A state purchasing office is buying for county police teams, who must look into buildings before officers enter.
We ask for a tracked ground robot with a camera, driven by radio. The control unit is bought separately.

1. Supply 100 robots a year. The price aim is USD 25,000 each.
2. One officer carries it. Mass at most 22.7 kg (50 lb) with battery.
3. Ready to drive, it fits a vehicle locker 1,050 mm long, 500 mm wide and 450 mm high.
4. It drives with 11.3 kg (25 lb) of equipment on a flat area of at least 200 x 200 mm. Standing still, that area holds 45 kg (445 N).
5. It climbs and descends stairs: risers of 203 mm with 254 mm treads when empty, and 178 mm with 279 mm treads when loaded. The driver watches a screen, so climbing must need no control beyond steering and speed.
6. It drives at 0.25 m/s or more on the flat. If power or the radio link is lost on a stair, it stops and stays there.
7. One charge lasts 10 hours, mostly standing on watch. The battery is changed without tools.
8. The main camera turns without end, and tilts from 10° below level to 80° above. It moves at 60°/s or more, zooms at least 20 times, and holds its aim within 0.3°. It also works in the dark.
9. The driver needs a separate forward view, a heat image, and two-way speech.
10. It works in rain, mud and dust at up to 35 °C, and survives driving off a 100 mm kerb with its load.

**Design reasoning**

## What a stair asks of the robot

My estimate of the pieces comes to 26.1 kg, which is over the limit. I therefore work all loads at 26.1 + 11.3 = 37.4 kg, or 367 N.

- **Loaded stair, 178/279:** the slope is 32.5°, so the pull is 367 x sin 32.5° = 197 N. At a friction of 0.7 the tracks hold 0.7 x 367 x cos 32.5° = 217 N, which is a thin margin.
- **Empty stair, 203/254:** the slope is 38.6°. The pull is 256 x sin 38.6° = 160 N, and friction gives only 140 N. Cleats must hook the step edges.
- **Kerb:** I allow 5 g on one wheel, 37.4 x 5 x 9.81 = 1.8 kN.

## Bridging the step edges without a flipper

| Choice | Taken | Weighed | Why the other loses |
|---|---|---|---|
| Body | three hinged sections | rigid body with powered flippers | lifting half the weight at 0.25 m takes 183 N x 0.25 = 46 N m, and the driver gets another control |
| | | one rigid long track | at the top step it tips through the whole 32.5° at once |
| Drive | a motor for each of six tracks | two motors and chains | each would need 4.7 of its 5 N m for steady climbing, and the chains would have to cross the hinges |
| Camera | dome on the front cover | mast | the height limit leaves only 68 mm above the dome |
| Aiming | stepper and belt | stepper directly on the axis | its full step is 1.8° |

Step edges lie 331 mm apart on the loaded stair. The lower axles span 720 mm, so the robot always reaches over at least two edges. Whether its centre of mass stays uphill of the lower one, also with an edge in the 138 mm between two sections' axles, has still to be worked out. The front tracks rise to an upper axle 229 mm above the floor. A 203 mm riser therefore meets the sloping run, below that axle.

## Six short drives, back to back

At 60 rpm on a pitch radius of 47.5 mm, a track runs at 0.30 m/s. Each 42 mm gear motor is 143 mm long. Two fit between the inner plates, with 8 mm between their caps.

The sprocket's shaft runs in a bearing on either side of the sprocket. A D socket takes only torque from the motor, so side loads bypass the gearbox. Spring-applied brakes shut when power or the enabling signal goes.

| Axis | Needs | Has |
|---|---|---|
| Each track, with only four of the six on step edges | 197 N x 0.0475 / 4 = 2.3 N m | 5 N m rated, 7.5 peak; brake 6 |
| Pan | 0.044 N m (estimate) | 0.14 x 0.5 x 4.5 x 0.97 = 0.31 N m |
| Tilt | 0.079 N m (estimate) | 0.18 x 0.5 x 3.6 x 0.97 = 0.31 N m |

Peak torque puts 7.5 / 0.0475 = 158 N into a track, which its cord ply carries at 158 / (51 x 0.8) = 3.9 MPa, against well over 100 for polyester cord. Idlers turn on aluminium sleeves. The longer sleeve bends at 900 N x 11 mm / 133 mm³ = 74 MPa, against a yield of 240. Acetal rails back each lower run, so that a step edge bears on the track and not on the side plates.

## Hinges that only the ground moves

Each connector has two pivots. Together they let the front joint bend 30° both ways, and the rear joint 30° up and 20° down. Gas springs, of 60 N each in front and 10 N behind, press the outer wheels down.

Pins in curved slots stop the pivots. I estimate up to 135 N m a side there, still to be tested. Two 6 mm dowels 40 mm apart carry it, at 135 / 0.04 = 3.4 kN each, so the screws only clamp. That presses on the 3 mm central plates with 3,375 / (6 x 3) = 188 MPa, against a yield of 240.

## Holding a zoomed picture still

A 72-tooth wheel serves both axes, with a 16-tooth pulley for pan and a 20-tooth pulley for tilt. Full steps become 0.4° and 0.5°, and microstepping divides them further. A taut belt avoids gear play, but its teeth have 0.1 mm of room in their grooves. A slip ring lets the pan turn without end. A pin and two lugs stop the tilt 2° past each end of its range, which spares the cable.

## What the pieces are made from

At 100 a year and this price, I keep moulds to the tracks, which have no flat or printed substitute.

| Pieces | Material | Process | What it asks of the shape |
|---|---|---|---|
| Tracks | natural rubber on a cord sleeve | moulded | grooves where the core's ribs hold the cords |
| Wheels, sprockets | acetal | turned, milled | recesses open to both faces |
| Side plates, connector plates | 6061-T6 | laser, reamed | flat, 3 to 5 mm |
| Boxes, covers, pans | 5052-H32 | laser, folded | 3 mm inside bends; the boxes' open corners take rubber seals |
| Cross bars | 6063-T6 slotted profile | sawn, tapped | square ends |
| Drive shafts, hinge pins | stainless 303 | turned, milled | circlip grooves on the shafts |
| Dome housings | PA12 | nylon powder printing | bearing seats finished on the mill |
| Spindle, trunnions, belt wheels | 6061-T6 | turned, milled | one axis |

Bought parts include the motors, steppers, belts, gas springs, bearings, 25x zoom block, thermal core, drive camera, radio, computer and battery.

## Power and wires across the joints

The dome takes the front cover and the payload the middle one, so the battery goes under a hatch in the rear box. The pack holds 25.2 V x 15 Ah = 378 Wh.

Each section has its own motor driver. Only power, data and the enabling signal cross the joints, in two 7 mm harnesses with keyed plugs. The front harness rises in a free bow. The rear one makes a slack S through a clip on its connector.

## Building it, and changing a track

Each section is built with its frame, box, boards and cover, and the sections are then joined. The tracks follow, and after them the harness plugs, aerial and battery. Each track is laid round its idlers and loose sprocket, slid on from outside, and closed in by the outer plate. A cam sets the tension. For a change of track, the idler moves back 8 mm.

The hatch hooks on two screw heads at the back, and one thumb screw draws it down.

## Check against the brief

| Need | Verdict |
|---|---|
| 1 Price | Not costed; that must be done before release. Laser-cut plates, folded boxes, printed dome parts and the shared belt wheel serve it. |
| 2 Mass 22.7 kg | **Missed:** estimated 26.1 kg. The six motors alone weigh 4.6 kg, and a track needs 2.3 of its 5 N m. 3.4 kg must come off: motors of half the weight would save 2.3 kg, at the cost of reserve in climbing and braking, and the other 1.1 kg has still to be found in side plates and boxes. Whether one officer can carry it by its single front handle is to be tried. |
| 3 Locker | Met: 917 x 435 x 382 mm over bolt heads and dome. |
| 4 Load area | Met: 226 x 220 mm, and flat. Button heads would stand 2.75 mm proud of it, so the bed's eight screws are countersunk and end flush. |
| 4 Loads | To be tested. The bed alone sees 445 x 184 / 4 / 330 = 62 MPa, against a yield of 160; the cover and its nuts are unproven and need their own sums. |
| 5 Stairs, empty | To be tested. Friction falls 20 N short, so it depends on the cleats; if they slip, they must be made deeper. |
| 5 Stairs, loaded | To be tested, and at risk. I expect 152 mm risers; the 178 mm asked for is marginal for grip and stays open. The cleats' flanks rise 8.5 mm over 4.5, or 62° to the band, so an edge they hook can't slip off at 32.5° unless the rubber gives way. They must hold well over 197 N, also wet, before anyone stands below the robot. |
| 5 No extra control | Met: the hinges are passive. |
| 6 Speed | Met: 0.30 m/s at rated speed. |
| 6 Holding on a stair | Brakes hold 6 N m where 2.3 is needed; track grip to be tested. On a lost link the computer must drop the enabling signal; its software for that isn't in the model yet. |
| 7 Ten hours | To be tested. Standing takes about 26 W, or 260 Wh, which leaves 118 Wh for driving and losses. The open brakes alone take 22 W. |
| 7 Battery change | Met: no tools. |
| 8 Camera movement | Met: endless pan, 15° down to 90° up, 90°/s. |
| 8 Zoom and darkness | Zoom met: 25 times. Infrared lamps are fitted; their reach is to be tested. |
| 8 Aim | **Missed** on paper, and to be tested. Belt creep of 0.1 mm at the wheel turns it 0.25°, and the pulley can add as much: 0.5° against 0.3°. An encoder on each axis must let its stepper correct this, but its place has still to be worked out: the slip ring fills the pan's axis, and the tilt's trunnion ends 1 mm from the zoom block. The slip ring's twelve ways are all taken, so the tilt's encoder must replace the home switch and use its wire. |
| 9 Other views, speech | Met: drive camera, thermal core, microphone and speaker. |
| 10 Weather, kerb | To be tested. For the kerb only the idlers' sleeves are worked out; plates, hinges and dome must follow, and so must the heat in the closed boxes at 35 °C. |

Several weak spots remain:

- The belly pan is only 18.5 mm above the floor, and its screw heads 16.3.
- On a slick floor the tracks may spin at the first riser. That would fail the stair, and the front run, now at 71°, would have to lean flatter.
- The pan motor stands in a closed well and warms to an estimated 68 °C in endless panning, so it normally runs at half current.
- Without power, only the motor's detent and friction hold the tilt.

The model below still has the heavy motors, plates and boxes, and no axis encoders. I won't release it until it is costed, mass and aim are put right, and the cleats have proved their grip.

design.py (build123d, millimetres) builds the pieces and their assembly, and ends with product, the parts list, where each made piece names the folder of its shop programs. Its other words: bodies: what moves as one, the first standing still; joins: how the copies of a body hold; joints: a tree, each at 0 in the pose drawn; stops: copies that meet at the end of a range; loops: pins that close a linkage; couples: gears, screws, belts and cables; rolls: how it runs on the floor; cables: drawn only; order: each copy with the way it comes from, and how far; show: about six seconds of the product at work; along: threaded on before the wire is fixed; carries: the load of its use; yearly: how many are made in a year; spec: the ratings, loads, sizes and flows of such a product; drives: what moves each axis; tools: tool points with their payload; tolerances: datums, sizes and fits that matter, by piece. Part 1 of 4:

FILE: design.py
"""Tracked scout robot in three hinged sections, with a pan-tilt-zoom dome."""

import math
from collections import defaultdict
from functools import cache

from build123d import *


# Sections. Along a section, v counts from its front axle; w counts up from the axles.
FRONT_AXLE_Y = 40
SECTION_PITCH = 286
WHEELBASE = 148
SECTION_Y = {name: FRONT_AXLE_Y + k * SECTION_PITCH for k, name in enumerate(("front", "middle", "rear"))}
SIDES = {"left": 1, "right": -1}

# Tracks
TRACK_X = 180
TRACK_W = 54
PITCH_R = 47.5
BAND_T = 4
PLY_T, PLY_W = 0.8, 51  # cords on the pitch line, so that the lugs keep their pitch under 160 N
NOSE_W = 1  # grooves left by the ribs of the mould's core, on which the cords lie taut
CLEAT_H = 8.5
CLEAT_FOOT = 16
CLEAT_CREST = 7
CLEAT_BEVEL = 3
NOTCH_W, NOTCH_DEEP, NOTCH_PITCH, NOTCHES = 3, 1.5, 6, 7
RIB_W, RIB_H, RIB_PITCH, RIB_L, RIBS = 3, 1, 6.5, 46, 3
LUGS_A_CLEAT = 3
LUG_D, LUG_W = 7, 26
GUIDE_W, GUIDE_H = 5, 5  # the rib between the two rows of lugs
ARCH = 12  # the slack upper run of a short track bows up
FIRST_CLEAT = {"front": 6, "short": 12}  # along the track from under the front axle
AXLE_Z = PITCH_R + BAND_T / 2 + CLEAT_H

# Wheels
WHEEL_R = PITCH_R - BAND_T / 2
WHEEL_W = 30
POCKETS, POCKET_D, POCKET_R = 21, 8, 45
GROOVE_W, GROOVE_R = GUIDE_W + 1, WHEEL_R - GUIDE_H - 0.5
WINDOWS, WINDOW_D, WINDOW_R = 7, 18, 28
HUB_R, RIM_R, RECESS = 18, 38, 10
BEARINGS = {"6001": (12, 28, 8, 17.1), "6801": (12, 21, 5, 14.9), "6802": (15, 24, 5, 17.9), "6803": (17, 26, 5, 19.9)}  # bore, outside, width, inner ring
BEARING_FLANGE = (23, 1.1)  # of the 6801
IDLER_SEAT, IDLER_BORE = 27.85, 24  # pressed into acetal, and still tight when warm
SLEEVE_D, SLEEVE_COLLAR, AXLE_HOLE = 12.01, 16, 8.2
LEAD_IN, EDGE_BREAK = 0.5, 0.3

# Side plates and what stands between them
PLATE_T, OUTER_T = 5, 4
PLATE_GAP = 56
INNER_X = TRACK_X - PLATE_GAP / 2 - PLATE_T
OUTER_X = TRACK_X + PLATE_GAP / 2
INNER_R, OUTER_R, OUTER_CROWN = 38, 46, 6
OUTER_SEAT, AXLE_WINDOW = 21.03, (23, 18)
MUD_SLOT, MUD_SLOT_W = (44, 8), -35
SPACER = 12
SPACER_AT = [(58, 29), (90, 29), (90, -24)]
SPACER_THREAD = 13
TAKE_UP, SLACKEN = 2, 8  # travel of the idler forward and back; slid back, it lets the guide rib lift over one wheel after the other
HOLDER_T, HOLDER_W, HOLDER_SCREWS = 6, 20, (29, 46)
PACKER_SCREW, PACKER_WASHER = -HOLDER_SCREWS[0], (5.3, 10, 1)
CAM_D, CAM_T, CAM_THROW, CAM_SHANK, CAM_HOLE = 20, 5, (TAKE_UP + SLACKEN) / 2, 20, 6.1
CAM_RELIEF, CAM_FLATS = (4.6, 2), (4, 5)  # diameter or width, and length
CAM_REACH = (HOLDER_W + CAM_D) / 2
CAM_AT = (HOLDER_SCREWS[-1] + CAM_REACH + CAM_THROW - TAKE_UP, 0)
RAIL_T, RAIL_ENDS, RAIL_TOP, RAIL_GAP, RAIL_RAMP = 8, (-4, 138), -27, 0.5, (10, 3)
RAIL_SCREWS = [(20, -33), (126, -33)]
AXLE_WASHER = (8.4, 24, 2)  # ISO 7093
ARM_L, ARM_LEAN, ARM_W, ARM_BOLTS = 181, 71, 22, (62, 94)
ARM_GAP = PLATE_GAP - 4 * HOLDER_T
ARM_SPACER_D, ARM_SPACER_WALL = 12, 2.5
CLEAR = {2: 2.4, 3: 3.4, 4: 4.5, 5: 5.5, 6: 6.6, 8: 8.4}

# Track drive, all of it
MOTOR_D, GEARBOX_L, CAN_L, CAP_L = 42, 50, 67, 26  # brake and encoder lie under the sealed cap
MOTOR_BOSS, MOTOR_PCD, MOTOR_SHAFT, MOTOR_SHAFT_L, MOTOR_FLAT_L = 25, 32, 8, 22, 16
MOTOR_SEAT, MOTOR_GLAND, MOTOR_GLAND_AT = 25.03, (12, 6), GEARBOX_L + CAN_L + 18
MOTOR_NM, MOTOR_PEAK_NM, MOTOR_RPM = 5, 7.5, 60  # the driver limits the peak at 4.2 A
HOUSING_D, HOUSING_T, HOUSING_SPIGOT, HOUSING_SEAT, HOUSING_BORE = 41, 8, (24.99, 2), 23.99, 21
SHAFT_X = INNER_X + PLATE_T + HOUSING_T - BEARINGS["6802"][2]
SHAFT_STUB, SHAFT_STUB_L = 14.98, BEARINGS["6802"][2] + 1  # it floats in the inner bearing
SHAFT_COLLAR_D, SHAFT_COLLAR_L = 21, TRACK_X - WHEEL_W / 2 - SHAFT_X
SHAFT_SEAT, SPROCKET_BORE, SHAFT_NECK = 15.97, 16, 14
SHAFT_JOURNAL, SHAFT_END = 11.98, 3.5  # plate and bearing slide off for a change of track
OUTER_BEARING_X = OUTER_X - BEARING_FLANGE[1]
SHAFT_L = OUTER_BEARING_X + BEARINGS["6801"][2] + SHAFT_END - SHAFT_X
SHAFT_SOCKET, SOCKET_FLAT, SHAFT_SOCKET_DEEP = 8.06, 3.03, 14.5  # a greased D, which takes only torque from the motor
SOCKET_MOUTH, CHIP_ROOM = (9, 2.5), (6, 18)  # diameter and depth
KEY, KEY_L, KEY_AT, KEY_SEAT, KEY_WAY = 5, 22, SHAFT_COLLAR_L + WHEEL_W / 2, 3, 2.3  # DIN 6885
CIRCLIPS = {16: (15.2, 3.7, 2.2), 12: (11.5, 3.3, 1.8)}  # DIN 471: groove, height of the lugs, width opposite the gap
CIRCLIP_T, CIRCLIP_SLOT, CIRCLIP_HOLE, CIRCLIP_WIDE, CIRCLIP_GAP, CIRCLIP_GRIP = 1, 1.3, 1.7, 3.4, 3.3, 0.06
CIRCLIP_AT = {16: SHAFT_COLLAR_L + WHEEL_W, 12: SHAFT_L - SHAFT_END}

# Frame: 20 x 20 profile with slot 6, and the belly pan
BAR, BAR_SLOT, BAR_LIP, BAR_ROOM, BAR_CORE, BAR_BORE, BAR_THREAD = 20, 6.2, 1.6, 11, 8, 4.2, 15
FRONT_BAR, FLOOR_BAR = (27, -18), (112, -28)
BAR_SCREW_X = 76
SHEET, PAN_T, BEND_R = 2, 1.5, 3
BEND = SHEET + BEND_R
DECK_Z = 87  # underside of the boxes
PAN_FRONT = FRONT_BAR[0] - BAR / 2 - PAN_T
PAN_REAR = 176
PAN_Z = AXLE_Z + FLOOR_BAR[1] - BAR / 2 - PAN_T
PAN_H, PAN_SKIRT, PAN_FLANGE, PAN_LUG = DECK_Z - PAN_Z, 13, 22, 8
PAN_W, PAN_WALL_W = 2 * INNER_X - 2, 216
PAN_DRAIN, PAN_DRAINS = 10, [(x, v) for x in (-120, 0, 120) for v in (46, 92, 164)]
BOX_POST_X, BOX_POST_AF, BOX_POST_THREAD, BOX_POST_RELIEF = 96, 10, 5.5, (3.1, 1.3)  # they take box and payload down to the floor bar, past the thin pan
BOX_POST_H = PAN_H - PAN_T - BAR
BOX_SCREW_X, BOX_SCREW_V = 88, {"front": (28, 134), "middle": (28, 134), "rear": (54, 134)}
BOX_SCREWS = {name: [(s * BOX_SCREW_X, v) for s in (-1, 1) for v in rows] for name, rows in BOX_SCREW_V.items()}
CLINCH_HOLE, CLINCH_BODY, STANDOFF_HOLE, STANDOFF_H = {4: 5.4, 5: 6.4}, {4: (7.9, 2), 5: (8.7, 2)}, 4.2, 8

# Connectors
PIVOT_W = 36
PIVOT_Z = AXLE_Z + PIVOT_W
PIVOT_SPAN = SECTION_PITCH - WHEELBASE
PEAK = {"front": 58, "rear": 88}  # above the pivots
PEAK_HALF = 20
BEND_UP = 15
BEND_DOWN = {"front": 15, "rear": 10}
MEMBER_W, MEMBER_SCREW, EAR_W = 20, 40, 22
MEMBER_ROOT, MEMBER_KNEE, MEMBER_BLEND = 28, 30, 15  # the width from screw to pivot, and the radii above and below the tail
DOWEL_D, DOWEL_L, DOWEL_AT = 6, 10, 10  # ISO 2338; one below the stud and one below the screw take the stops' moment into the central plate
DOWEL_TIGHT, DOWEL_FREE, DOWEL_POSITION = 5.98, 6.03, 0.03  # reamed in the member and in the central plate, and the zone of each hole's axis
HINGE_PIN, HINGE_BUSH, BUSH_FLANGE = 9.98, (10, 12, 7, 18), 1  # the bush's bore, outside, length and flange
HINGE_SEAT, HINGE_SPIGOT, HINGE_FLANGE, HINGE_BORE = 8.52, (8.48, 4.5), 19, 6.1
HINGE_FLANGE_T, HINGE_PIN_L = {"pivot": 1.5, "stop": 1.3}, HINGE_BUSH[2] + 0.2
HINGE_WASHER, PIVOT_WASHER = (6.4, 12, 1.6), (6.4, 18, 1.6)  # ISO 7089 and ISO 7093
MEMBER_X = INNER_X - HINGE_FLANGE_T["pivot"] - BUSH_FLANGE - PLATE_T
STOP_R, STOP_ANGLE, STOP_D, STOP_PLAY, STOP_WALL = 38, 4, HINGE_BUSH[1], 0.3, 7
CENTRAL_T, TIE_W = 3, 16
HARNESS_D, HARNESS_X, HARNESS_ANGLE = 7, 10, 70  # where the rear one crosses the bar
HARNESS_BOW, PLUG_LEAN = 52, {"front": 90, "rear": 0}  # the front one is 152 long, and its ends are 115 apart with both pivots at their stops
SLACK_OUT, SLACK_UP = (17, 20), 3  # the rear one bows out before and behind its clip; it is 167 long, and 64 lie free between its front plug and the clip
SLACK_ANGLES, SLACK_SLOPE = (60, 80), 10  # its heading and slope in those bows
P_CLIP_W, P_CLIP_T, P_CLIP_BEND, P_CLIP_HOLE, P_CLIP_SCREW, P_CLIP_END = 10, 1.2, 1, 4.4, 11.5, 16.5
STRUT_X, STRUT_L, STRUT_STROKE, STRUT_TUBE, STRUT_BODY, STRUT_ROD, STRUT_EYE, STRUT_NECK = 130, 155, 45, 15, 75, 6, 6, 16
STUD_AF, STUD_THREAD, STUD_PIN, STUD_GROOVE, STUD_END = 10, 15, 5.95, 5, 2
STUD_HEX = {"lower": INNER_X - STRUT_X - STRUT_EYE / 2, "upper": MEMBER_X - STRUT_X - STRUT_EYE / 2}
CLIP_PLAY, CLIP_SLOT, RELIEF_D, RELIEF_W = 0.2, 0.8, 3.9, 1.6

# Boxes: width, length, height, and y of the front face
BOX = {"front": (232, 208, 95, 0), "middle": (212, 190, 85, 296), "rear": (232, 196, 93, 640)}
GASKET_T, GASKET_FREE, GASKET_W = 1.4, 2, 12  # foam squeezed by 30 %
CORNER_SEAL_T = 6  # rubber squeezed to 5 by the cover
LIP, TAB, TAB_INSET, SILL = 20, 22, 7, 16
TAB_SCREW_Y = 14
TAB_SCREW_Z = {"front": ((19, 45, 71), (19, 71)), "middle": ((19, 62),) * 2, "rear": ((19, 45, 71),) * 2}  # at each end; none lies behind a gas spring
GROMMET_AT, GROMMET_HOLE, MOTOR_CABLE = {"left": (3, 58), "right": (3, 86)}, 20, 6  # x, v; a motor's plug passes the hole
SOCKET_HOLE, SOCKET_L, PLUG_OUT, PLUG_TAIL = 16.2, 12, 24, 20
SOCKETS = {"front": {"rear": (0, 62)}, "middle": {"front": (80, 62), "rear": (-70, 29)}, "rear": {"front": (70, 29)}}  # x and height on each wall
DRIVER_AT, DRIVER_SIZE = (58, 84), (76, 56)  # x, v
POWER_AT, POWER_SIZE = (-60, 82), (92, 62)
BOARD_T, BOARD_INSET, BOARD_HOLE = 1.6, 4.5, 3.2
DRIVER_PLUGS = {"supply": (31, 2), "bus": (-33, -6), "right": (-15, 21.5), "left": (15, 21.5)}
POWER_PLUGS = {"battery": (-2, 24), "drives": (40, -8), "switch": (-30, 24), "stop": (30, -25.5), "harness": (15, -25.5), "lamp": (0, -25.5)}
UNIT_AT, UNIT_SIZE, UNIT_EAR = (-58, 94), (72, 56, 28), 5  # video unit and computer
RADIO_AT, RADIO_SIZE = (-20, -2), (36, 100, 22)

# Nose
NOSE_LENS, NOSE_LAMP, NOSE_MIC = (0, 29), (-26, 29), (-66, 38)  # x, height in the box
NOSE_SCREWS = [(x, z) for x in (-52, 27) for z in (29, 72)]
LENS_HOLE, LAMP_HOLE, MIC_HOLE = 14.5, 12.4, 2.5
CARRIER_GAP, CARRIER_T, CARRIER_POST = 18, 3, 9
LENS_GASKET, LENS_COLLAR = (14, 25, 3), 2  # foam, squeezed by a third by the lens's collar
SPEAKER_AT, SPEAKER_D, SOUND_HOLE = (64, 30), 40, 5  # under the overhang
HANDLE_GRIP, HANDLE_BOW, HANDLE_DROOP, HANDLE_RIBS, HANDLE_RISE = 19, 29, 14, 9, 5
SENSOR_AT, SENSOR_TURN, SENSOR_SIZE, SENSOR_WALL = (116, 29), -24, (52, 48, 40), 2.5
SENSOR_SCREWS, SENSOR_STAY, SENSOR_CABLE = [(12, 14), (18, -4)], (-19, -7), (-19, 6)
SENSOR_TAB_X, SENSOR_TAB_W, SENSOR_SCREW_Z = 101, 14, 79
SPIGOT_D, SPIGOT_BORE, SPIGOT_HOLE, SPIGOT_L = 7, 4, 7.3, 5  # guards the cable in bracket and cover

# Payload bed, antenna, hatch and battery
BED, BED_T, BED_Y = (226, 220), 3, 392
BED_SCREWS = [(s * x, y) for s in (-1, 1) for x, y in ((92, -68), (92, 45), (56, 43), (44, -32))]
BED_SLOT, BED_SLOT_AT = (36, 4), (82, 103)
BED_SINK = 11.2  # takes the largest head of an M5 countersunk screw flush
ANTENNA_AT, ANTENNA_HOLE, ANTENNA_LEAN, ANTENNA_OUT, ANTENNA_L = (-72, 64), 6.5, 32, 24, 70
HATCH_W, HATCH_Y, HATCH_FLANGE, KNOB_Y = 204, 46, 28, 72  # from the rear box's front face
HATCH_PINS, HATCH_PIN_D, HATCH_EYE = [(-60, 77), (60, 77)], 7, 8  # the flange hooks on two screw heads, and the knob draws the hatch down
HATCH_T, HATCH_GAP = 3, 2
HATCH_SEAL_W, HATCH_SEAL_FREE, HATCH_STOP = 8, 3, (10.5, 20)  # foam squeezed by a third, down to a washer
OPENING, OPENING_Y = (172, 82), 133
PANEL_Y, PANEL_SCREWS = 31, (-88, 0, 88)
PANEL_HOLES = {"lamp": (-54, 6.2), "button": (-35, 12.2), "switch": (42, 12.2)}
SWITCH_L, PILOT_LAMP_L = 24, 14
DOUBLER, DOUBLER_T, DOUBLER_Y = (196, 60), 3, 51
BATTERY, TRAY_WALL, TRAY_EAR, PAD, PAD_FREE = (160, 72, 78), 18, 12, (100, 56), 15  # the pad, squeezed by 2, presses on the pack with about 80 N
BATTERY_PLUG, BATTERY_PLUG_AT = (16, 16, 8), (-62, -12)  # XT60 on top of the pack
TRAY_FLARE, TRAY_FLARE_ANGLE = 13, 30  # leads the pack in from anywhere in the opening
FUSE_SCREW_X, FUSE_Z = 52, 71

# Dome. Heights count from the front cover.
DOME_Y, PAN_ANGLE, TILT_ANGLE = 84, -9, 8
TILT_RANGE = (-15, 90)  # from level
TILT_Z = 128
BASE_R, BASE_WAIST, BASE_FOOT, BASE_H, DOME_WALL = 79, 75, 77, 22, 3
RING_R, RING_H = 82, 34
HOOD_R, HOOD_WAIST, HOOD_SKIRT, HOOD_Z, HOOD_WALL = 74, (70.5, 82), 78, BASE_H + RING_H + 0.5, 2.5
CHEEK_X, CHEEK_WALL, SCOOP_R, SCOOP_SLOPE, SCOOP_Z = 47, 2, 18, 27, 97.5
BOWL_HOLE, HOOD_POST, HOOD_STUD, SCOOP_FLOOR = 42, 6, 3, 3  # the post's stud ends flush with the yoke
HOOD_SCREWS, SCOOP_SCREW_Y = [(x, z) for x in (-58, 58) for z in (88, 158)], -66
BALL_R, BALL_HALF, BALL_FACE, BALL_WALL, BALL_GAP, BALL_SCREW_Z = 72, 46, 56, 2.5, 1.5, 59
WINDOW, WINDOW_T, LENS_D, LENS_Z = 86, 2, 50, -12
PILOT, POST, POST_HEAD = 2.4, 9, 6.2  # for tapping screws 2.9

# Inside the dome, all of it
MOUNT_R, DOME_LEADS = 62, (-34, 0)
DOME_SPIGOT, DOME_CABLE_HOLE, CABLE_WAYS = 14, 14.4, {(0, 0): 9, DOME_LEADS: 11}
DECK_T, TOWER_H, TOWER_R, GUTTER_R = 3, 19, 17, 73
RIB_T, INSERT_BOSS, DRAIN, DRAIN_ANGLES = 4, (11, 10), 4, (30, 90, 150)
CORD, CORD_GROOVE, CORD_INSET, BALL_RIM, WEEP_HOLE = 1.5, (1.7, 1), 1.8, (3.6, 2.5), 2.5  # sponge cord in the ball's seam, squeezed by a third
DOME_GROOVE = (69, 75)  # radii of the gasket's groove
DOME_SEAT, DOME_SHOULDER, JOURNAL, GEAR_SEAT, JOURNAL_COLLAR = 26.03, 23, 17.01, 16.98, 19.5
GEAR_HUB_D, GEAR_HUB, GEAR_FACE, GEAR_BOSS_D, GEAR_BOSS, GEAR_BORE = 30, 5, 7, 20, 3, 17.02
GEAR_L = GEAR_HUB + GEAR_FACE + GEAR_BOSS
TIP_D, TIP_R, TIP_Z, SET_SCREW_L = 4, 7.9, 3, 6  # the set screw bears on a flat, sunk into its shaft against a pull
MAGNET, MAGNET_SEAT, MAGNET_R = (4, 6), 4.03, 18.5
TILT_HOME = (MAGNET_R + 3, -4)  # y, z of the Hall switch; it meets the magnet at 80 degrees up
SPINDLE_Z = BASE_H - GEAR_L
YOKE_T, YOKE_X, YOKE_W, YOKE_TONGUE, YOKE_CORNER = 3, 50, 34, 9, 16
YOKE_Z, YOKE_SEAT = HOOD_Z - HOOD_POST - YOKE_T, 19.53  # both seats are reamed in line after folding
SPINDLE_FLANGE, SPINDLE_FLANGE_T, SPINDLE_SCREW_R, SPINDLE_BORE, SPINDLE_PILOT = 44, 5, 16, 13, 1.5
TRUNNION_FLANGE, TRUNNION_FLANGE_T, TRUNNION_SCREW_R = 34, 3, 13
TRUNNION_END = {"gear": BALL_HALF - 5 - GEAR_L, "cable": BALL_HALF - 7}
TRUNNION_FLOAT = {"gear": 0, "cable": 1.2}  # one bearing locates the ball; the other slides, and takes up the error of the yoke's folds
TRUNNION_JOURNAL, CABLE_BUSH = 16.95, (8, 10, 5.5, 15)  # the rings settle square on the journals
SLIP_RING_D, SLIP_RING_H, ROTOR_D, ROTOR_OUT, SLIP_SOCKET = 12.4, 19.5, 5, 6, 3
ROTOR_TOP = DOME_WALL + SLIP_RING_H + ROTOR_OUT
PLUG_D, PLUG_T, PLUG_SLIT, CABLE_PLUG_Z, HEAD_CABLE = 13.6, 4, 0.3, 36, 3  # rubber plugs in the spindle
DOME_BOARD, DOME_BOARD_Y, DOME_BOARD_Z = (64, 44), 38, 7
DOME_BOARD_HOLES = [(-27.5, 8), (27.5, 0)]
DOME_PLUGS = {"supply": (-26, -18), "slip ring": (-28, -5.5), "pan": (25.5, -12), "tilt": (-20.5, -5.5), "drives": (-26.5, 17)}
ZOOM, ZOOM_BACK, ZOOM_SCREWS = (50, 64, 54), 34, [(-16, LENS_Z), (16, LENS_Z)]
ZOOM_SOCKET, ZOOM_SOCKET_Y = (4, 6, 20), 22  # for two six-way plugs, which pass the trunnion one after the other
CRADLE_POSTS, POST_WEB = [(-38, 32), (-38, -30), (38, -30)], 7
CRADLE_CORNERS = [(-43, -35), (43, -35), (43, -25), (22, -20), (13, 14), (13, 52), (-5, 52), (-43, 37)]  # x and z of the ball
LAMP_BOARD, LAMP_BOARD_Y, LAMP_BOARD_Z, LAMP_HOLES = (70, 23), -46, 15, [(-30, 5), (30, 5)]
LAMPS, LAMP_PLUG = [(-19, 11), (-7, 16), (7, 16), (19, 11)], (0, 5)

# Pan and tilt drives: a hybrid stepper and a toothed belt each, all of it
STEPPERS = {"pan": (42.3, 4.5, 20, 31, 4.5), "tilt": (35, 4, 34, 26, 4)}  # NEMA 17 and NEMA 14: side, corner, length, pitch and depth of the M3 holes
STEPPER_BOSS, STEPPER_SHAFT, STEPPER_FLAT = (22, 2), (5, 22), (2, 15)  # diameter or distance from the axis, and length
STEPPER_SEAT, STEPPER_LEADS, SHAFT_ROOM = 22.1, 4, 8  # the leads leave that far from the back
HOLDING_NM, RUNNING_SHARE, BELT_EFFICIENCY, DOME_SPEED = {"pan": 0.14, "tilt": 0.18}, 0.5, 0.97, 90
BELT_PITCH, BELT_W, BELT_BACK, BELT_LAND = 2, 6, 0.376, 0.254  # GT2: the back lies outside the pitch line, the land between the teeth inside it
BELT_TOOTH, BELT_GROOVE = (1.1, 0.7), (1.2, 0.75)  # GT2: width and depth, with a round end
WHEEL_TEETH, PULLEY_TEETH, BELT_TEETH = 72, {"pan": 16, "tilt": 20}, {"pan": 96, "tilt": 86}
PULLEY_HUBS, PULLEY_FLANGE_T, PULLEY_SCREW_L = {"pan": (13, 6), "tilt": (16, 7)}, 1, 4  # diameter, also of the flanges, and length
BELT_TAKE_UP, BELT_SLACKEN = 1, 2.5  # each stepper's mount slides under two screws, away from the wheel and toward it
PAN_EARS, PAN_EAR_W, LEAD_WAY = [(-29, -9), (29, -9)], 12, (34, 5)  # from the pan stepper's axis
WELL_PLAY, WELL_WALL, EAR_WALL = 0.5, 1.5, 2  # of the pan stepper's well in the deck
TILT_STEPPER_X, TILT_STEPPER_ANGLE = 17, 78  # its face, and its place from the ball's back toward its top
TILT_FOOT_X, TILT_SCREW_X, TILT_SCREW_SPAN = -6, 2, 17
TILT_PIN, TILT_PIN_SEAT, TILT_PIN_OUT, TILT_PIN_ANGLE = (3, 10), 2.98, 4, 150  # ISO 2338
TILT_LUG, TILT_OVERRUN = (10, 5), 2  # the pin meets a lug that many degrees past each end of the range

UP = (Align.CENTER, Align.CENTER, Align.MIN)
DOWN = (Align.CENTER, Align.CENTER, Align.MAX)


def polar(radius, angle, centre=(0, 0)):
    return (centre[0] + radius * math.cos(math.radians(angle)), centre[1] + radius * math.sin(math.radians(angle)))


def heading(a, b):
    return math.degrees(math.atan2(b[1] - a[1], b[0] - a[0]))


def rounded(points, radius):
    """The outline that runs round a convex polygon at that distance."""
    with BuildSketch() as outline:
        Polygon(*points, align=None)
        offset(amount=radius)
    return outline.sketch


def link(a, b, width):
    """A bar with round ends from a to b."""
    with BuildSketch() as outline:
        with Locations(((a[0] + b[0]) / 2, (a[1] + b[1]) / 2)):
            SlotCenterToCenter(math.dist(a, b), width, rotation=heading(a, b))
    return outline.sketch


def folded(points, thickness=SHEET):
    """The section of a bent sheet, from the corners of its middle line."""
    corners = [Vector(point) for point in points]
    lefts = [Vector(a.Y - b.Y, b.X - a.X).normalized() for a, b in zip(corners, corners[1:])]
    mitres = [(a + b) * (thickness / 2 / (1 + a.dot(b))) for a, b in zip(lefts[:1] + lefts, lefts + lefts[-1:])]
    left, right = ([corner + mitre * side for corner, mitre in zip(corners, mitres)] for side in (1, -1))
    with BuildSketch() as section:
        Polygon(*right, *left[::-1], align=None)
        for k in range(1, len(corners) - 1):
            inside, outside = (left[k], right[k]) if lefts[k - 1].cross(lefts[k]).Z > 0 else (right[k], left[k])
            fillet(section.vertices().sort_by_distance(inside)[0], BEND_R)
            fillet(section.vertices().sort_by_distance(outside)[0], BEND_R + thickness)
    return section.sketch


def turned(profile):
    """A body of revolution about z, from its corners (r, z)."""
    with BuildPart() as body:
        with BuildSketch(Plane.XZ):
            Polygon(*profile, align=None)
        revolve(axis=Axis.Z)
    return body.part


def rims(builder, d):
    """The edges at both mouths of the holes of that diameter."""
    return builder.edges().filter_by(GeomType.CIRCLE).filter_by(lambda edge: edge.is_closed and math.isclose(edge.radius, d / 2))


def corner_holes(size, centre=(0, 0)):
    return [(centre[0] + i * (size[0] / 2 - BOARD_INSET), centre[1] + j * (size[1] / 2 - BOARD_INSET)) for i in (-1, 1) for j in (-1, 1)]


# ---------------------------------------------------------------- tracks and wheels

UPPER_AXLE = polar(ARM_L, 180 - ARM_LEAN)


def track_arcs(kind):
    """The arcs of the pitch line, anticlockwise from under the rear axle: centre, radius, first and last angle."""
    if kind == "front":
        back, lead = heading((WHEELBASE, 0), UPPER_AXLE) - 90, 270 - ARM_LEAN
        return [((WHEELBASE, 0), PITCH_R, -90, back), (UPPER_AXLE, PITCH_R, back, lead), ((0, 0), PITCH_R, lead, 270)]
    drop = ((WHEELBASE / 2) ** 2 - ARCH**2) / (2 * ARCH)
    back = heading((WHEELBASE / 2, -drop), (WHEELBASE, 0))
    return [((WHEELBASE, 0), PITCH_R, -90, back), ((WHEELBASE / 2, -drop), drop + ARCH + PITCH_R, back, 180 - back), ((0, 0), PITCH_R, 180 - back, 270)]


def track_runs(kind):
    """Straights and arcs in turn, from under the front axle: length, start, outward angle there, arc."""
    runs, last = [], (0, -PITCH_R)
    for centre, radius, first, end in track_arcs(kind):
        start = polar(radius, first, centre)
        runs += [(math.dist(last, start), last, first, None), (radius * math.radians(end - first), start, first, (centre, radius))]
        last = polar(radius, end, centre)
    return runs


def track_length(kind):
    return sum(run[0] for run in track_runs(kind))


def lug_stations(kind):
    count = round(track_length(kind) / (2 * math.pi * PITCH_R / POCKETS))
    return [FIRST_CLEAT[kind] + k * track_length(kind) / count for k in range(count)]


def on_track(kind, station):
    """A place on the pitch line, with its x pointing out of the loop."""
    station %= track_length(kind)
    for length, start, angle, arc in track_runs(kind):
        if station <= length:
            if arc:
                angle += math.degrees(station / arc[1])
            return Location(polar(arc[1], angle, arc[0]) if arc else polar(station, angle + 90, start), angle)
        station -= length


def wheel_phase(kind, axle):
    """The angle at which a wheel on that axle takes the lugs in its pockets."""
    seated = [p for p in (tuple(on_track(kind, s).position)[:2] for s in lug_stations(kind)) if abs(math.dist(p, axle) - PITCH_R) < 0.01]
    return heading(axle, seated[len(seated) // 2])


def track_outline(kind, outward):
    arcs = [(centre, radius + outward, first, end) for centre, radius, first, end in track_arcs(kind)]
    with BuildSketch() as outline:
        with BuildLine():
            for (centre, radius, first, end), after in zip(arcs, arcs[1:] + arcs[:1]):
                CenterArc(centre, radius, first, end - first)
                a, b = polar(radius, end, centre), polar(after[1], after[2], after[0])
                if math.dist(a, b) > 0.01:
                    Line(a, b)
        make_face()
    return outline.sketch


def cleat():
    crest = BAND_T / 2 + CLEAT_H
    with BuildPart() as block:
        with BuildSketch():
            Polygon((0, -CLEAT_FOOT / 2), (BAND_T / 2, -CLEAT_FOOT / 2), (crest, -CLEAT_CREST / 2), (crest, CLEAT_CREST / 2), (BAND_T / 2, CLEAT_FOOT / 2), (0, CLEAT_FOOT / 2), align=None)
        extrude(amount=TRACK_W / 2, both=True)
        with BuildSketch(Plane.XZ):  # bevelled ends and serrated crest
            with Locations((crest, TRACK_W / 2), (crest, -TRACK_W / 2)):
                RegularPolygon(CLEAT_BEVEL, 4)
            with GridLocations(0, NOTCH_PITCH, 1, NOTCHES):
                Polygon((crest, -NOTCH_W / 2), (crest, NOTCH_W / 2), (crest - NOTCH_DEEP, 0), align=None)
        extrude(amount=CLEAT_FOOT, both=True, mode=Mode.SUBTRACT)
    return block.part


def ply(kind):
    loop = track_outline(kind, PLY_T / 2) - track_outline(kind, -PLY_T / 2)
    with BuildPart() as cords:
        extrude(loop, PLY_W / 2, both=True)
    return cords.part


@cache
def track(kind):
    stations = lug_stations(kind)
    cleats = stations[::LUGS_A_CLEAT]
    between = (cleats[1] - cleats[0]) / 2
    band, lugs, block = track_outline(kind, BAND_T / 2) - track_outline(kind, -BAND_T / 2), [on_track(kind, s) for s in stations], cleat()
    guide = track_outline(kind, 0) - track_outline(kind, -BAND_T / 2 - GUIDE_H)
    with BuildPart() as belt:
        extrude(band, TRACK_W / 2, both=True)
        extrude(guide, GUIDE_W / 2, both=True)
        with Locations(*[on_track(kind, s) for s in cleats]):
            add(block)
        with Locations(*[on_track(kind, s + between + (k - RIBS // 2) * RIB_PITCH) for s in cleats for k in range(RIBS)]):
            Box(BAND_T / 2 + RIB_H, RIB_W, RIB_L, align=(Align.MIN, Align.CENTER, Align.CENTER))
        with Locations(*[place * Pos(POCKET_R - PITCH_R, 0) for place in lugs]):
            Cylinder(LUG_D / 2, LUG_W)
        with Locations(*[on_track(kind, s + between / LUGS_A_CLEAT) * Pos(-PLY_T / 2, 0, way * (TRACK_W + LUG_W) / 4) for s in stations for way in (-1, 1)]):
            Box(BAND_T, NOSE_W, (TRACK_W - LUG_W) / 2, align=(Align.MAX, Align.CENTER, Align.CENTER), mode=Mode.SUBTRACT)
    return belt.part


def make_front_track():
    return track("front") - ply("front")


def make_short_track():
    return track("short") - ply("short")


def wheel_profile(seat, bore):
    """Half section of a wheel; with a bore under the seat it takes a bearing from each side."""
    half, deep = WHEEL_W / 2, BEARINGS["6001"][2]
    inside = [(seat / 2 + LEAD_IN, half), (seat / 2, half - LEAD_IN)] + ([(seat / 2, half - deep), (bore / 2, half - deep)] if bore < seat else [])
    return [(WHEEL_R, half - LEAD_IN), (WHEEL_R - LEAD_IN, half), *inside, *[(r, -z) for r, z in inside[::-1]], (WHEEL_R - LEAD_IN, -half), (WHEEL_R, LEAD_IN - half)]


def toothed_wheel(seat, bore):
    blank = turned(wheel_profile(seat, bore))
    with BuildPart() as wheel:
        add(blank)
        with BuildSketch():  # groove for the track's guide rib
            Circle(PITCH_R)
            Circle(GROOVE_R, mode=Mode.SUBTRACT)
        extrude(amount=GROOVE_W / 2, both=True, mode=Mode.SUBTRACT)
        with PolarLocations(POCKET_R, POCKETS):
            Cylinder(POCKET_D / 2, WHEEL_W, mode=Mode.SUBTRACT)
        with BuildSketch(Plane.XY.offset(WHEEL_W / 2 - RECESS), Plane.XY.offset(-WHEEL_W / 2)):
            Circle(RIM_R)
            Circle(HUB_R, mode=Mode.SUBTRACT)
        extrude(amount=RECESS, mode=Mode.SUBTRACT)
        with PolarLocations(WINDOW_R, WINDOWS, 180):
            Cylinder(WINDOW_D / 2, WHEEL_W, mode=Mode.SUBTRACT)
    return wheel.part


def make_idler_wheel():
    return toothed_wheel(IDLER_SEAT, IDLER_BORE)


def make_sprocket():
    blank = toothed_wheel(SPROCKET_BORE, SPROCKET_BORE)
    with BuildPart() as sprocket:
        add(blank)
        Box(SPROCKET_BORE / 2 + KEY_WAY, KEY, WHEEL_W, align=(Align.MIN, Align.CENTER, Align.CENTER), mode=Mode.SUBTRACT)
    return sprocket.part


def sleeve_profile(length):
    collar = WHEEL_W / 2 - BEARINGS["6001"][2]
    end = [(SLEEVE_COLLAR / 2, collar), (SLEEVE_D / 2, collar), (SLEEVE_D / 2, length / 2 - LEAD_IN), (SLEEVE_D / 2 - LEAD_IN, length / 2), (AXLE_HOLE / 2, length / 2)]
    return end + [(r, -z) for r, z in end[::-1]]


def make_short_sleeve():
    return turned(sleeve_profile(ARM_GAP))


def make_long_sleeve():
    return turned(sleeve_profile(PLATE_GAP - 2 * HOLDER_T))


def shaft_profile():
    """Outside of the drive shaft, from the motor's end."""
    step, journal = CIRCLIP_AT[16] + CIRCLIP_SLOT + 3, CIRCLIP_AT[12] - BEARINGS["6801"][2]
    return [(SHAFT_STUB / 2 - LEAD_IN, 0), (SHAFT_STUB / 2, LEAD_IN), (SHAFT_STUB / 2, SHAFT_STUB_L), (SHAFT_COLLAR_D / 2, SHAFT_STUB_L),
            (SHAFT_COLLAR_D / 2, SHAFT_COLLAR_L), (SHAFT_SEAT / 2, SHAFT_COLLAR_L), (SHAFT_SEAT / 2, step - 1),
            (SHAFT_NECK / 2, step), (SHAFT_NECK / 2, journal), (SHAFT_JOURNAL / 2, journal), (SHAFT_JOURNAL / 2, SHAFT_L - LEAD_IN), (SHAFT_JOURNAL / 2 - LEAD_IN, SHAFT_L)]


def socket_mouth():
    """It leads the motor's shaft into the D."""
    radius, deep = SOCKET_MOUTH[0] / 2, SOCKET_MOUTH[1]
    return [(radius + LEAD_IN, 0), (radius, LEAD_IN), (radius, deep - (radius - CHIP_ROOM[0] / 2)), (CHIP_ROOM[0] / 2, deep)]


def make_drive_shaft():
    blank = turned([(0, CHIP_ROOM[1]), (CHIP_ROOM[0] / 2, CHIP_ROOM[1]), *socket_mouth()[::-1], *shaft_profile(), (0, SHAFT_L)])
    with BuildPart() as shaft:
        add(blank)
        with BuildSketch():
            Circle(SHAFT_SOCKET / 2)
            with Locations((SOCKET_FLAT, 0)):
                Rectangle(SHAFT_SOCKET, SHAFT_SOCKET, align=(Align.MIN, Align.CENTER), mode=Mode.SUBTRACT)
        extrude(amount=SHAFT_SOCKET_DEEP, mode=Mode.SUBTRACT)
        for size, z in CIRCLIP_AT.items():
            with BuildSketch(Plane.XY.offset(z)):
                Circle(SHAFT_COLLAR_D / 2)
                Circle(CIRCLIPS[size][0] / 2, mode=Mode.SUBTRACT)
            extrude(amount=CIRCLIP_SLOT, mode=Mode.SUBTRACT)
        with BuildSketch(Plane.YZ.offset(SPROCKET_BORE / 2 - KEY_SEAT)):
            with Locations((0, KEY_AT)):
                SlotOverall(KEY_L, KEY, rotation=90)
        extrude(amount=KEY, mode=Mode.SUBTRACT)
    return shaft.part


def housing_profile():
    """Bore and outside of the bearing housing, each from the bearing's face; the spigot lies below z = 0."""
    seat, spigot, end = HOUSING_SEAT / 2, HOUSING_SPIGOT[0] / 2, -HOUSING_SPIGOT[1]
    floor = HOUSING_T - BEARINGS["6802"][2]
    return ([(seat + LEAD_IN, HOUSING_T), (seat, HOUSING_T - LEAD_IN), (seat, floor), (HOUSING_BORE / 2, floor), (HOUSING_BORE / 2, end)],
            [(HOUSING_D / 2 - LEAD_IN, HOUSING_T), (HOUSING_D / 2, HOUSING_T - LEAD_IN), (HOUSING_D / 2, 0), (spigot, 0), (spigot, end + LEAD_IN), (spigot - LEAD_IN, end)])


def make_bearing_housing():
    """It shares the motor's seat and screws, and takes the wheel's load past the gearbox."""
    bore, outside = housing_profile()
    blank = turned(bore + outside[::-1])
    with BuildPart() as housing:
        add(blank)
        with PolarLocations(MOTOR_PCD / 2, 4, 45):
            Hole(CLEAR[4] / 2)
    return housing.part


# ---------------------------------------------------------------- side frames

PIVOTS = [(0, PIVOT_W), (WHEELBASE, PIVOT_W)]
STOP_PINS = [polar(STOP_R, STOP_ANGLE, PIVOTS[0]), polar(STOP_R, 180 - STOP_ANGLE, PIVOTS[1])]
MOTOR_SCREWS = [polar(MOTOR_PCD / 2, angle, (WHEELBASE, 0)) for angle in range(45, 360, 90)]
ARM_HOLES = [polar(along, 180 - ARM_LEAN) for along in ARM_BOLTS]


def make_inner_plate():
    body, ears = link((0, 0), (WHEELBASE, 0), 2 * INNER_R), [link(pivot, pin, EAR_W) for pivot, pin in zip(PIVOTS, STOP_PINS)]
    slots = [link((first - TAKE_UP, 0), (last + SLACKEN, 0), CLEAR[d]) for first, last, d in ((PACKER_SCREW, PACKER_SCREW, 5), (0, 0, 8), (*HOLDER_SCREWS, 5))]
    with BuildPart() as plate:
        with BuildSketch():
            add([body, *ears])
            add(slots, mode=Mode.SUBTRACT)
        extrude(amount=PLATE_T)
        for places, d in (([(WHEELBASE, 0)], MOTOR_SEAT), (MOTOR_SCREWS, CLEAR[4]), ([*SPACER_AT, FRONT_BAR, FLOOR_BAR], CLEAR[5]), (PIVOTS + STOP_PINS, HINGE_SEAT), ([CAM_AT], CAM_HOLE), (RAIL_SCREWS, 4)):
            with Locations(*places):
                Hole(d / 2)
        chamfer(rims(plate, MOTOR_SEAT), LEAD_IN)
    return plate.part


def make_outer_plate():
    drop = ((WHEELBASE / 2) ** 2 - OUTER_CROWN**2) / (2 * OUTER_CROWN)
    back = heading((WHEELBASE / 2, -drop), (WHEELBASE, 0))
    with BuildPart() as plate:
        with BuildSketch():
            with BuildLine():
                Line((0, -OUTER_R), (WHEELBASE, -OUTER_R))
                CenterArc((WHEELBASE, 0), OUTER_R, -90, 90 + back)
                CenterArc((WHEELBASE / 2, -drop), drop + OUTER_CROWN + OUTER_R, back, 180 - 2 * back)
                CenterArc((0, 0), OUTER_R, 180 - back, 90 + back)
            make_face()
            SlotOverall(*AXLE_WINDOW, mode=Mode.SUBTRACT)
            with Locations(*[(v, 0) for v in HOLDER_SCREWS]):
                SlotCenterToCenter(2 * TAKE_UP, CLEAR[5], mode=Mode.SUBTRACT)
            with Locations((WHEELBASE / 2, MUD_SLOT_W)):
                SlotOverall(*MUD_SLOT, mode=Mode.SUBTRACT)
        extrude(amount=OUTER_T)
        for places, d in (([(WHEELBASE, 0)], OUTER_SEAT), (SPACER_AT, CLEAR[5]), (RAIL_SCREWS, 4)):
            with Locations(*places):
                Hole(d / 2)
        chamfer(rims(plate, OUTER_SEAT), EDGE_BREAK)
    return plate.part


def make_slide_rail():
    """It backs the margin of the track's lower run on a stair nosing, and bears under the lower spacer."""
    (front, rear), (ramp, rise), sole = RAIL_ENDS, RAIL_RAMP, RAIL_GAP - WHEEL_R
    slot, sill = (WHEELBASE - MUD_SLOT[0]) / 2, MUD_SLOT_W - MUD_SLOT[1] / 2
    prop, seat = (value - SPACER / 2 for value in SPACER_AT[-1])
    behind = FLOOR_BAR[0] + SPACER / 2
    with BuildPart() as rail:
        with BuildSketch() as outline:
            Polygon((front, sole + rise), (front + ramp, sole), (rear - ramp, sole), (rear, sole + rise), (rear, RAIL_TOP), (behind, RAIL_TOP),
                    (behind, FLOOR_BAR[1] - SPACER / 2), (behind - SPACER, FLOOR_BAR[1] - SPACER / 2), (prop + SPACER + 2, seat), (prop - 2, seat), (prop - 6, sill),
                    (slot + 4, sill), (slot - 4, RAIL_TOP), (front, RAIL_TOP), align=None)
            fillet(outline.vertices(), 2)
            with Locations(*RAIL_SCREWS):
                Circle(CLEAR[4] / 2, mode=Mode.SUBTRACT)
        extrude(amount=RAIL_T)
    return rail.part


def make_tension_cam():
    """An eccentric on an M6 shank below z = 0. Turned by its flats, it pushes the idler's holder forward and then stands behind it."""
    neck, relief = CAM_RELIEF[0] / 2, -CAM_RELIEF[1]
    shank = turned([(0, -CAM_SHANK), (3 - LEAD_IN, -CAM_SHANK), (3, LEAD_IN - CAM_SHANK), (3, relief), (neck, relief), (neck, 0), (0, 0)])
    with BuildPart() as cam:
        with Locations((CAM_THROW, 0)):
            Cylinder(CAM_D / 2, CAM_T, align=UP)
        add(shank)
        with Locations(*[(way * CAM_FLATS[0], 0, -CAM_SHANK) for way in (-1, 1)]):
            Box(CAM_FLATS[0], CAM_D, CAM_FLATS[1], align=UP, mode=Mode.SUBTRACT)
    return cam.part


def make_square_spacer():
    with BuildPart() as spacer:
        Box(SPACER, SPACER, PLATE_GAP)
        with Locations((0, 0, (PLATE_GAP - SPACER_THREAD) / 2), (0, 0, (SPACER_THREAD - PLATE_GAP) / 2)):
            Cylinder(5 / 2, SPACER_THREAD, mode=Mode.SUBTRACT)
        Cylinder(BAR_BORE / 2, PLATE_GAP, mode=Mode.SUBTRACT)
    return spacer.part


def holder(screw_hole, front=0):
    outline = link((front, 0), (HOLDER_SCREWS[-1], 0), HOLDER_W)
    with BuildPart() as plate:
        extrude(outline, HOLDER_T)
        Hole(CLEAR[8] / 2)
        with Locations(*[(v, 0) for v in HOLDER_SCREWS]):
            Hole(screw_hole / 2)
        if front:
            with Locations((front, 0)):
                Hole(5 / 2)
    return plate.part


def make_idler_holder():
    return holder(5)


def make_arm_packer():
    return holder(CLEAR[5], PACKER_SCREW)


def make_wheel_arm():
    legs = [link((0, 0), UPPER_AXLE, ARM_W), link((0, 0), (HOLDER_SCREWS[-1], 0), HOLDER_W)]
    with BuildPart() as arm:
        with BuildSketch() as outline:
            add(legs)
            fillet(outline.vertices().sort_by_distance((ARM_W / 2, ARM_W / 2, 0))[0], ARM_W)
        extrude(amount=HOLDER_T)
        for places, d in (([(0, 0), UPPER_AXLE], CLEAR[8]), (ARM_HOLES, CLEAR[6]), ([(v, 0) for v in HOLDER_SCREWS], 5)):
            with Locations(*places):
                Hole(d / 2)
    return arm.part


def make_arm_spacer():
    with BuildPart() as tube:
        Cylinder(ARM_SPACER_D / 2, ARM_GAP)
        Hole(ARM_SPACER_D / 2 - ARM_SPACER_WALL)
    return tube.part


def bar_section():
    """Corners of the T-slot profile, anticlockwise."""
    edge, lip, floor, room, slot = BAR / 2, BAR / 2 - BAR_LIP, BAR_CORE / 2, BAR_ROOM / 2, BAR_SLOT / 2
    half = [(floor, floor - 1.1), (room + 1.1, room), (lip, room), (lip, slot), (edge, slot), (edge, edge - 0.8)]
    side = [(x, -y) for x, y in half[::-1]] + half
    return [point for x, y in ((1, 0), (0, 1), (-1, 0), (0, -1)) for point in ((u * x - v * y, u * y + v * x) for u, v in side)]


def bar(length):
    with BuildPart() as profile:
        with BuildSketch():
            Polygon(*bar_section(), align=None)
            Circle(BAR_BORE / 2, mode=Mode.SUBTRACT)
        extrude(amount=length / 2, both=True)
        with Locations((0, 0, (length - BAR_THREAD) / 2), (0, 0, (BAR_THREAD - length) / 2)):
            Cylinder(5 / 2, BAR_THREAD, mode=Mode.SUBTRACT)
    return profile.part


def make_cross_bar():
    return bar(2 * INNER_X)


def make_connector_bar():
    return bar(2 * (MEMBER_X + PLATE_T))


def make_box_post():
    """M4 below z = 0, for a hammer nut."""
    neck, relief = BOX_POST_RELIEF[0] / 2, -BOX_POST_RELIEF[1]
    shank = turned([(0, -BOX_POST_THREAD), (2 - LEAD_IN, -BOX_POST_THREAD), (2, LEAD_IN - BOX_POST_THREAD), (2, relief), (neck, relief), (neck, 0), (0, 0)])
    with BuildPart() as post:
        with BuildSketch():
            RegularPolygon(BOX_POST_AF / 2, 6, major_radius=False)
        extrude(amount=BOX_POST_H)
        add(shank)
    return post.part

def folded_pan():
    """The belly pan as it leaves the brake. Its origin lies under the front axle, on its underside."""
    front, rear, low, top = PAN_FRONT + PAN_T / 2, PAN_REAR - PAN_T / 2, PAN_T / 2, PAN_H - PAN_T / 2
    channel = folded([(PAN_FRONT + PAN_FLANGE, top), (front, top), (front, low), (rear, low), (rear, top), (PAN_REAR - PAN_FLANGE, top)], PAN_T)
    skirt = folded([(front, PAN_SKIRT), (front, low), (rear, low), (rear, PAN_SKIRT)], PAN_T)
    roots = (PAN_FRONT + PAN_FLANGE, PAN_REAR - PAN_FLANGE)
    with BuildPart() as pan:
        extrude(Plane.YZ * channel, PAN_WALL_W / 2, both=True)
        extrude(Plane.YZ * skirt, PAN_W / 2, both=True)
        with BuildSketch(Plane.XY.offset(PAN_H)):  # lugs for the box's screws
            for v, root in zip(BOX_SCREW_V["rear"], roots):
                with Locations(*[(s * BOX_SCREW_X, (v + root) / 2) for s in (-1, 1)]):
                    RectangleRounded(PAN_WALL_W - 2 * BOX_SCREW_X, abs(v - root) + 2 * PAN_LUG, PAN_LUG / 2)
        extrude(amount=-PAN_T)
        for x in (-BAR_SCREW_X, BAR_SCREW_X):
            with Locations((x, FLOOR_BAR[0], 0), Location((x, PAN_FRONT, AXLE_Z + FRONT_BAR[1] - PAN_Z), (90, 0, 0))):
                Cylinder(CLEAR[4] / 2, 2 * BEND, mode=Mode.SUBTRACT)
        with Locations(*[(x, v, PAN_H) for x, v in sorted({*BOX_SCREWS["middle"], *BOX_SCREWS["rear"]})]):
            Cylinder(CLINCH_HOLE[5] / 2, 2 * BEND, mode=Mode.SUBTRACT)
        with Locations(*PAN_DRAINS):
            Cylinder(PAN_DRAIN / 2, 2 * BEND, mode=Mode.SUBTRACT)
    return pan.part


def make_belly_pan():
    blank = folded_pan()
    with BuildPart() as pan:
        add(blank)
        chamfer(rims(pan, PAN_DRAIN).group_by(Axis.Z)[0], EDGE_BREAK)  # a hand that lifts the robot lies on the drains
    return pan.part


# ---------------------------------------------------------------- connectors


def member_holes(joint):
    """The gas spring's stud and the screw below it, from the pivot toward the middle of the joint."""
    peak = (PIVOT_SPAN / 2 - PEAK_HALF, PEAK[joint])
    return [peak, polar(MEMBER_SCREW, heading(peak, (0, 0)), peak)]


def member_dowels(joint):
    return [polar(DOWEL_AT, heading(at, (0, 0)), at) for at in member_holes(joint)]


def member(joint):
    ease = math.degrees(STOP_PLAY / STOP_R)
    first, sweep = 180 - STOP_ANGLE - BEND_UP + ease, BEND_UP + BEND_DOWN[joint] - 2 * ease
    way = Edge.make_circle(STOP_R, start_angle=first, end_angle=first + sweep)
    rim = STOP_D + 2 * STOP_WALL
    peak, screw = member_holes(joint)
    lean, flank = heading((0, 0), peak), math.degrees(math.acos((MEMBER_ROOT - MEMBER_W) / 2 / MEMBER_SCREW))
    taper = [polar(width / 2, lean + s * flank, at) for at, width, s in ((screw, MEMBER_ROOT, -1), (peak, MEMBER_W, -1), (peak, MEMBER_W, 1), (screw, MEMBER_ROOT, 1))]
    bars = [link((0, 0), end, width) for end, width in ((screw, MEMBER_ROOT), (polar(STOP_R, first), rim), (polar(STOP_R, first + sweep), EAR_W))]
    knee, underside = polar(MEMBER_ROOT / 2, (lean + first) / 2), polar(EAR_W / 2, first + sweep + 90, polar(STOP_R / 2, first + sweep))
    with BuildPart() as lever:
        with BuildSketch() as outline:
            add(bars)
            Polygon(*taper, align=None)
            with Locations(peak):
                Circle(MEMBER_W / 2)
            SlotArc(way, rim)
            fillet(outline.vertices().sort_by_distance((*knee, 0))[0], MEMBER_KNEE)
            fillet(outline.vertices().sort_by_distance((*underside, 0))[:2], MEMBER_BLEND)
            SlotArc(way, STOP_D + 2 * STOP_PLAY, mode=Mode.SUBTRACT)
        extrude(amount=PLATE_T)
        Hole(HINGE_BUSH[1] / 2)
        chamfer(rims(lever, HINGE_BUSH[1]), EDGE_BREAK)
        with Locations(*member_holes(joint)):
            Hole(5 / 2)
        with Locations(*member_dowels(joint)):
            Hole(DOWEL_TIGHT / 2)
    return lever.part


def make_front_member():
    return member("front")


def make_rear_member():
    return member("rear")


def hinge_pin_profile(kind):
    """From the spigot, which lies in the inner plate below z = 0, over the flange to the pin's end."""
    spigot, foot, pin, flange = HINGE_SPIGOT[0] / 2, -HINGE_SPIGOT[1], HINGE_PIN / 2, HINGE_FLANGE_T[kind]
    end = flange + HINGE_PIN_L
    return [(spigot - EDGE_BREAK, foot), (spigot, foot + EDGE_BREAK), (spigot, 0), (HINGE_FLANGE / 2, 0), (HINGE_FLANGE / 2, flange), (pin, flange), (pin, end - EDGE_BREAK), (pin - EDGE_BREAK, end)]


def hinge_pin(kind, bore):
    """An M6 screw draws its flange against the plate, so that the seat takes no bending."""
    outside = hinge_pin_profile(kind)
    return turned([*outside, (bore / 2, outside[-1][1]), (bore / 2, outside[0][1])])


def make_pivot_pin():
    return hinge_pin("pivot", HINGE_BORE)


def make_stop_pin():
    return hinge_pin("stop", 6)


def on_both_members(upper, lower):
    """Two places of a member and their mirror images, from the middle of the joint."""
    (a, high), (b, low) = [(PIVOT_SPAN / 2 - v, w) for v, w in (upper, lower)]
    return [(b, low), (a, high), (-a, high), (-b, low)]


def central_holes(joint):
    return [(0, TIE_W), *on_both_members(*member_holes(joint))]


def central_dowels(joint):
    return on_both_members(*member_dowels(joint))


def central_plate(joint):
    outline = rounded([(0, TIE_W), *on_both_members(member_holes(joint)[0], member_dowels(joint)[1])], BAR / 2)
    with BuildPart() as plate:
        extrude(outline, CENTRAL_T, dir=(0, 0, 1))
        with Locations(*central_holes(joint)):
            Hole(CLEAR[5] / 2)
        with Locations(*central_dowels(joint)):
            Hole(DOWEL_FREE / 2)
    return plate.part


def make_front_central_plate():
    return central_plate("front")


def make_rear_central_plate():
    return central_plate("rear")


def stud(kind):
    """A thread below z = 0, a hexagon, and the pin for a gas spring's eye with its DIN 6799 groove."""
    foot = STUD_HEX[kind]
    groove = foot + STRUT_EYE + CLIP_PLAY
    end = groove + CLIP_SLOT + STUD_END
    shank = turned([(0, -STUD_THREAD), (2.5 - LEAD_IN, -STUD_THREAD), (2.5, LEAD_IN - STUD_THREAD), (2.5, -RELIEF_W), (RELIEF_D / 2, -RELIEF_W), (RELIEF_D / 2, 0),
                    (STUD_PIN / 2, 0), (STUD_PIN / 2, groove), (STUD_GROOVE / 2, groove),
                    (STUD_GROOVE / 2, groove + CLIP_SLOT), (STUD_PIN / 2, groove + CLIP_SLOT), (STUD_PIN / 2, end - LEAD_IN), (STUD_PIN / 2 - LEAD_IN, end), (0, end)])
    with BuildPart() as pin:
        with BuildSketch():
            RegularPolygon(STUD_AF / 2, 6, major_radius=False)
        extrude(amount=foot)
        add(shank)
    return pin.part


def make_lower_stud():
    return stud("lower")


def make_upper_stud():
    return stud("upper")


# ---------------------------------------------------------------- boxes; the origin of each lies under the middle of its front face


def in_box(section, x, v):
    return (x, SECTION_Y[section] + v - BOX[section][3])


def wall_height(section):
    return BOX[section][2] - SHEET - GASKET_T


def standoffs(section):
    return corner_holes(DRIVER_SIZE, DRIVER_AT) + (corner_holes(POWER_SIZE, POWER_AT) if section == "rear" else [])


def floor_nuts(section):
    """Clinch nuts under the ears of the video unit, the computer and the radio."""
    places = [(UNIT_AT[0], UNIT_AT[1] + s * (UNIT_SIZE[1] / 2 + UNIT_EAR)) for s in (-1, 1) if section != "rear"]
    places += [(RADIO_AT[0] + s * (RADIO_SIZE[1] / 2 + UNIT_EAR), RADIO_AT[1]) for s in (-1, 1) if section == "middle"]
    return [in_box(section, *at) for at in places]


def floor_holes(section):
    """x, y and diameter."""
    holes = [(*in_box(section, *at), CLEAR[5]) for at in BOX_SCREWS[section]] + [(*in_box(section, *at), GROMMET_HOLE) for at in GROMMET_AT.values()]
    holes += [(*in_box(section, *at), STANDOFF_HOLE) for at in standoffs(section)] + [(*at, CLINCH_HOLE[4]) for at in floor_nuts(section)]
    if section == "front":
        holes += [(*at, SOUND_HOLE) for at in [SPEAKER_AT] + [polar(2 * SOUND_HOLE, angle, SPEAKER_AT) for angle in range(0, 360, 60)]]
    return holes


WALL_NUTS = {"front": [("front", SENSOR_TAB_X, SENSOR_SCREW_Z)], "middle": [], "rear": [("rear", *at) for at in HATCH_PINS]}  # for the sensor's bracket and the hatch


def wall_holes(section, wall):
    """x, height and diameter."""
    holes = [(*at, SOCKET_HOLE) for name, at in SOCKETS[section].items() if name == wall]
    holes += [(x, z, CLINCH_HOLE[4]) for nut_wall, x, z in WALL_NUTS[section] if nut_wall == wall]
    if wall == "rear":
        return holes
    return holes + {
        "front": [(*NOSE_LENS, LENS_HOLE), (*NOSE_LAMP, LAMP_HOLE), (*NOSE_MIC, MIC_HOLE), *[(*at, CLEAR[3]) for at in NOSE_SCREWS]],
        "middle": [(*ANTENNA_AT, ANTENNA_HOLE)],
        "rear": [(s * FUSE_SCREW_X, FUSE_Z, CLEAR[4]) for s in (-1, 1)],
    }[section]


def tab_screws(section):
    return [(y, z) for y, heights in zip((TAB_SCREW_Y, BOX[section][1] - TAB_SCREW_Y), TAB_SCREW_Z[section]) for z in heights]


def tub(section):
    width, length = BOX[section][:2]
    half, top, skin = width / 2 - SHEET, wall_height(section) - SHEET / 2, SHEET / 2
    side = half - skin
    walls = folded([(LIP, top), (skin, top), (skin, skin), (length - skin, skin), (length - skin, top), (length - LIP, top)])
    tabs = [folded([(-side, end), (-side, wall), (side, wall), (side, end)]) for wall, end in ((skin, TAB), (length - skin, length - TAB))]
    sills = folded([(-side, SILL), (-side, skin), (side, skin), (side, SILL)])
    with BuildPart() as box:
        extrude(Plane.YZ * walls, half - BEND, both=True)
        for pair in tabs:
            extrude(Pos(0, 0, TAB_INSET) * pair, wall_height(section) - 2 * TAB_INSET, dir=(0, 0, 1))
        extrude(Plane.XZ.offset(-length / 2) * sills, length / 2 - TAB - SHEET, both=True)
        for x, y, d in floor_holes(section):
            with Locations((x, y, 0)):
                Cylinder(d / 2, 2 * BEND, mode=Mode.SUBTRACT)
        for wall, y in (("front", 0), ("rear", length)):
            for x, z, d in wall_holes(section, wall):
                with Locations(Location((x, y, z), (90, 0, 0))):
                    Cylinder(d / 2, 2 * BEND, mode=Mode.SUBTRACT)
        with BuildSketch(Plane.YZ):
            with Locations(*tab_screws(section)):
                Circle(CLINCH_HOLE[4] / 2)
        extrude(amount=half, both=True, mode=Mode.SUBTRACT)
    return box.part


def on_sensor(x, y):
    return polar(math.hypot(x, y), heading((0, 0), (x, y)) + SENSOR_TURN, SENSOR_AT)


DOME_SCREWS = [polar(MOUNT_R, angle) for angle in range(45, 360, 90)]


def cover_holes(section):
    """x, y and diameter."""
    if section == "front":
        return [(x, DOME_Y + y, DOME_CABLE_HOLE) for x, y in CABLE_WAYS] + [(*on_sensor(*SENSOR_CABLE), SPIGOT_HOLE), (*on_sensor(*SENSOR_STAY), CLEAR[3])] + [(x, DOME_Y + y, CLEAR[4]) for x, y in DOME_SCREWS]
    if section == "middle":
        return [(x, BED_Y + y - BOX[section][3], CLINCH_HOLE[5]) for x, y in BED_SCREWS]
    return [(x, PANEL_Y, d) for x, d in PANEL_HOLES.values()] + [(x, PANEL_Y, CLEAR[3]) for x in PANEL_SCREWS] + [(0, KNOB_Y, CLEAR[4])]
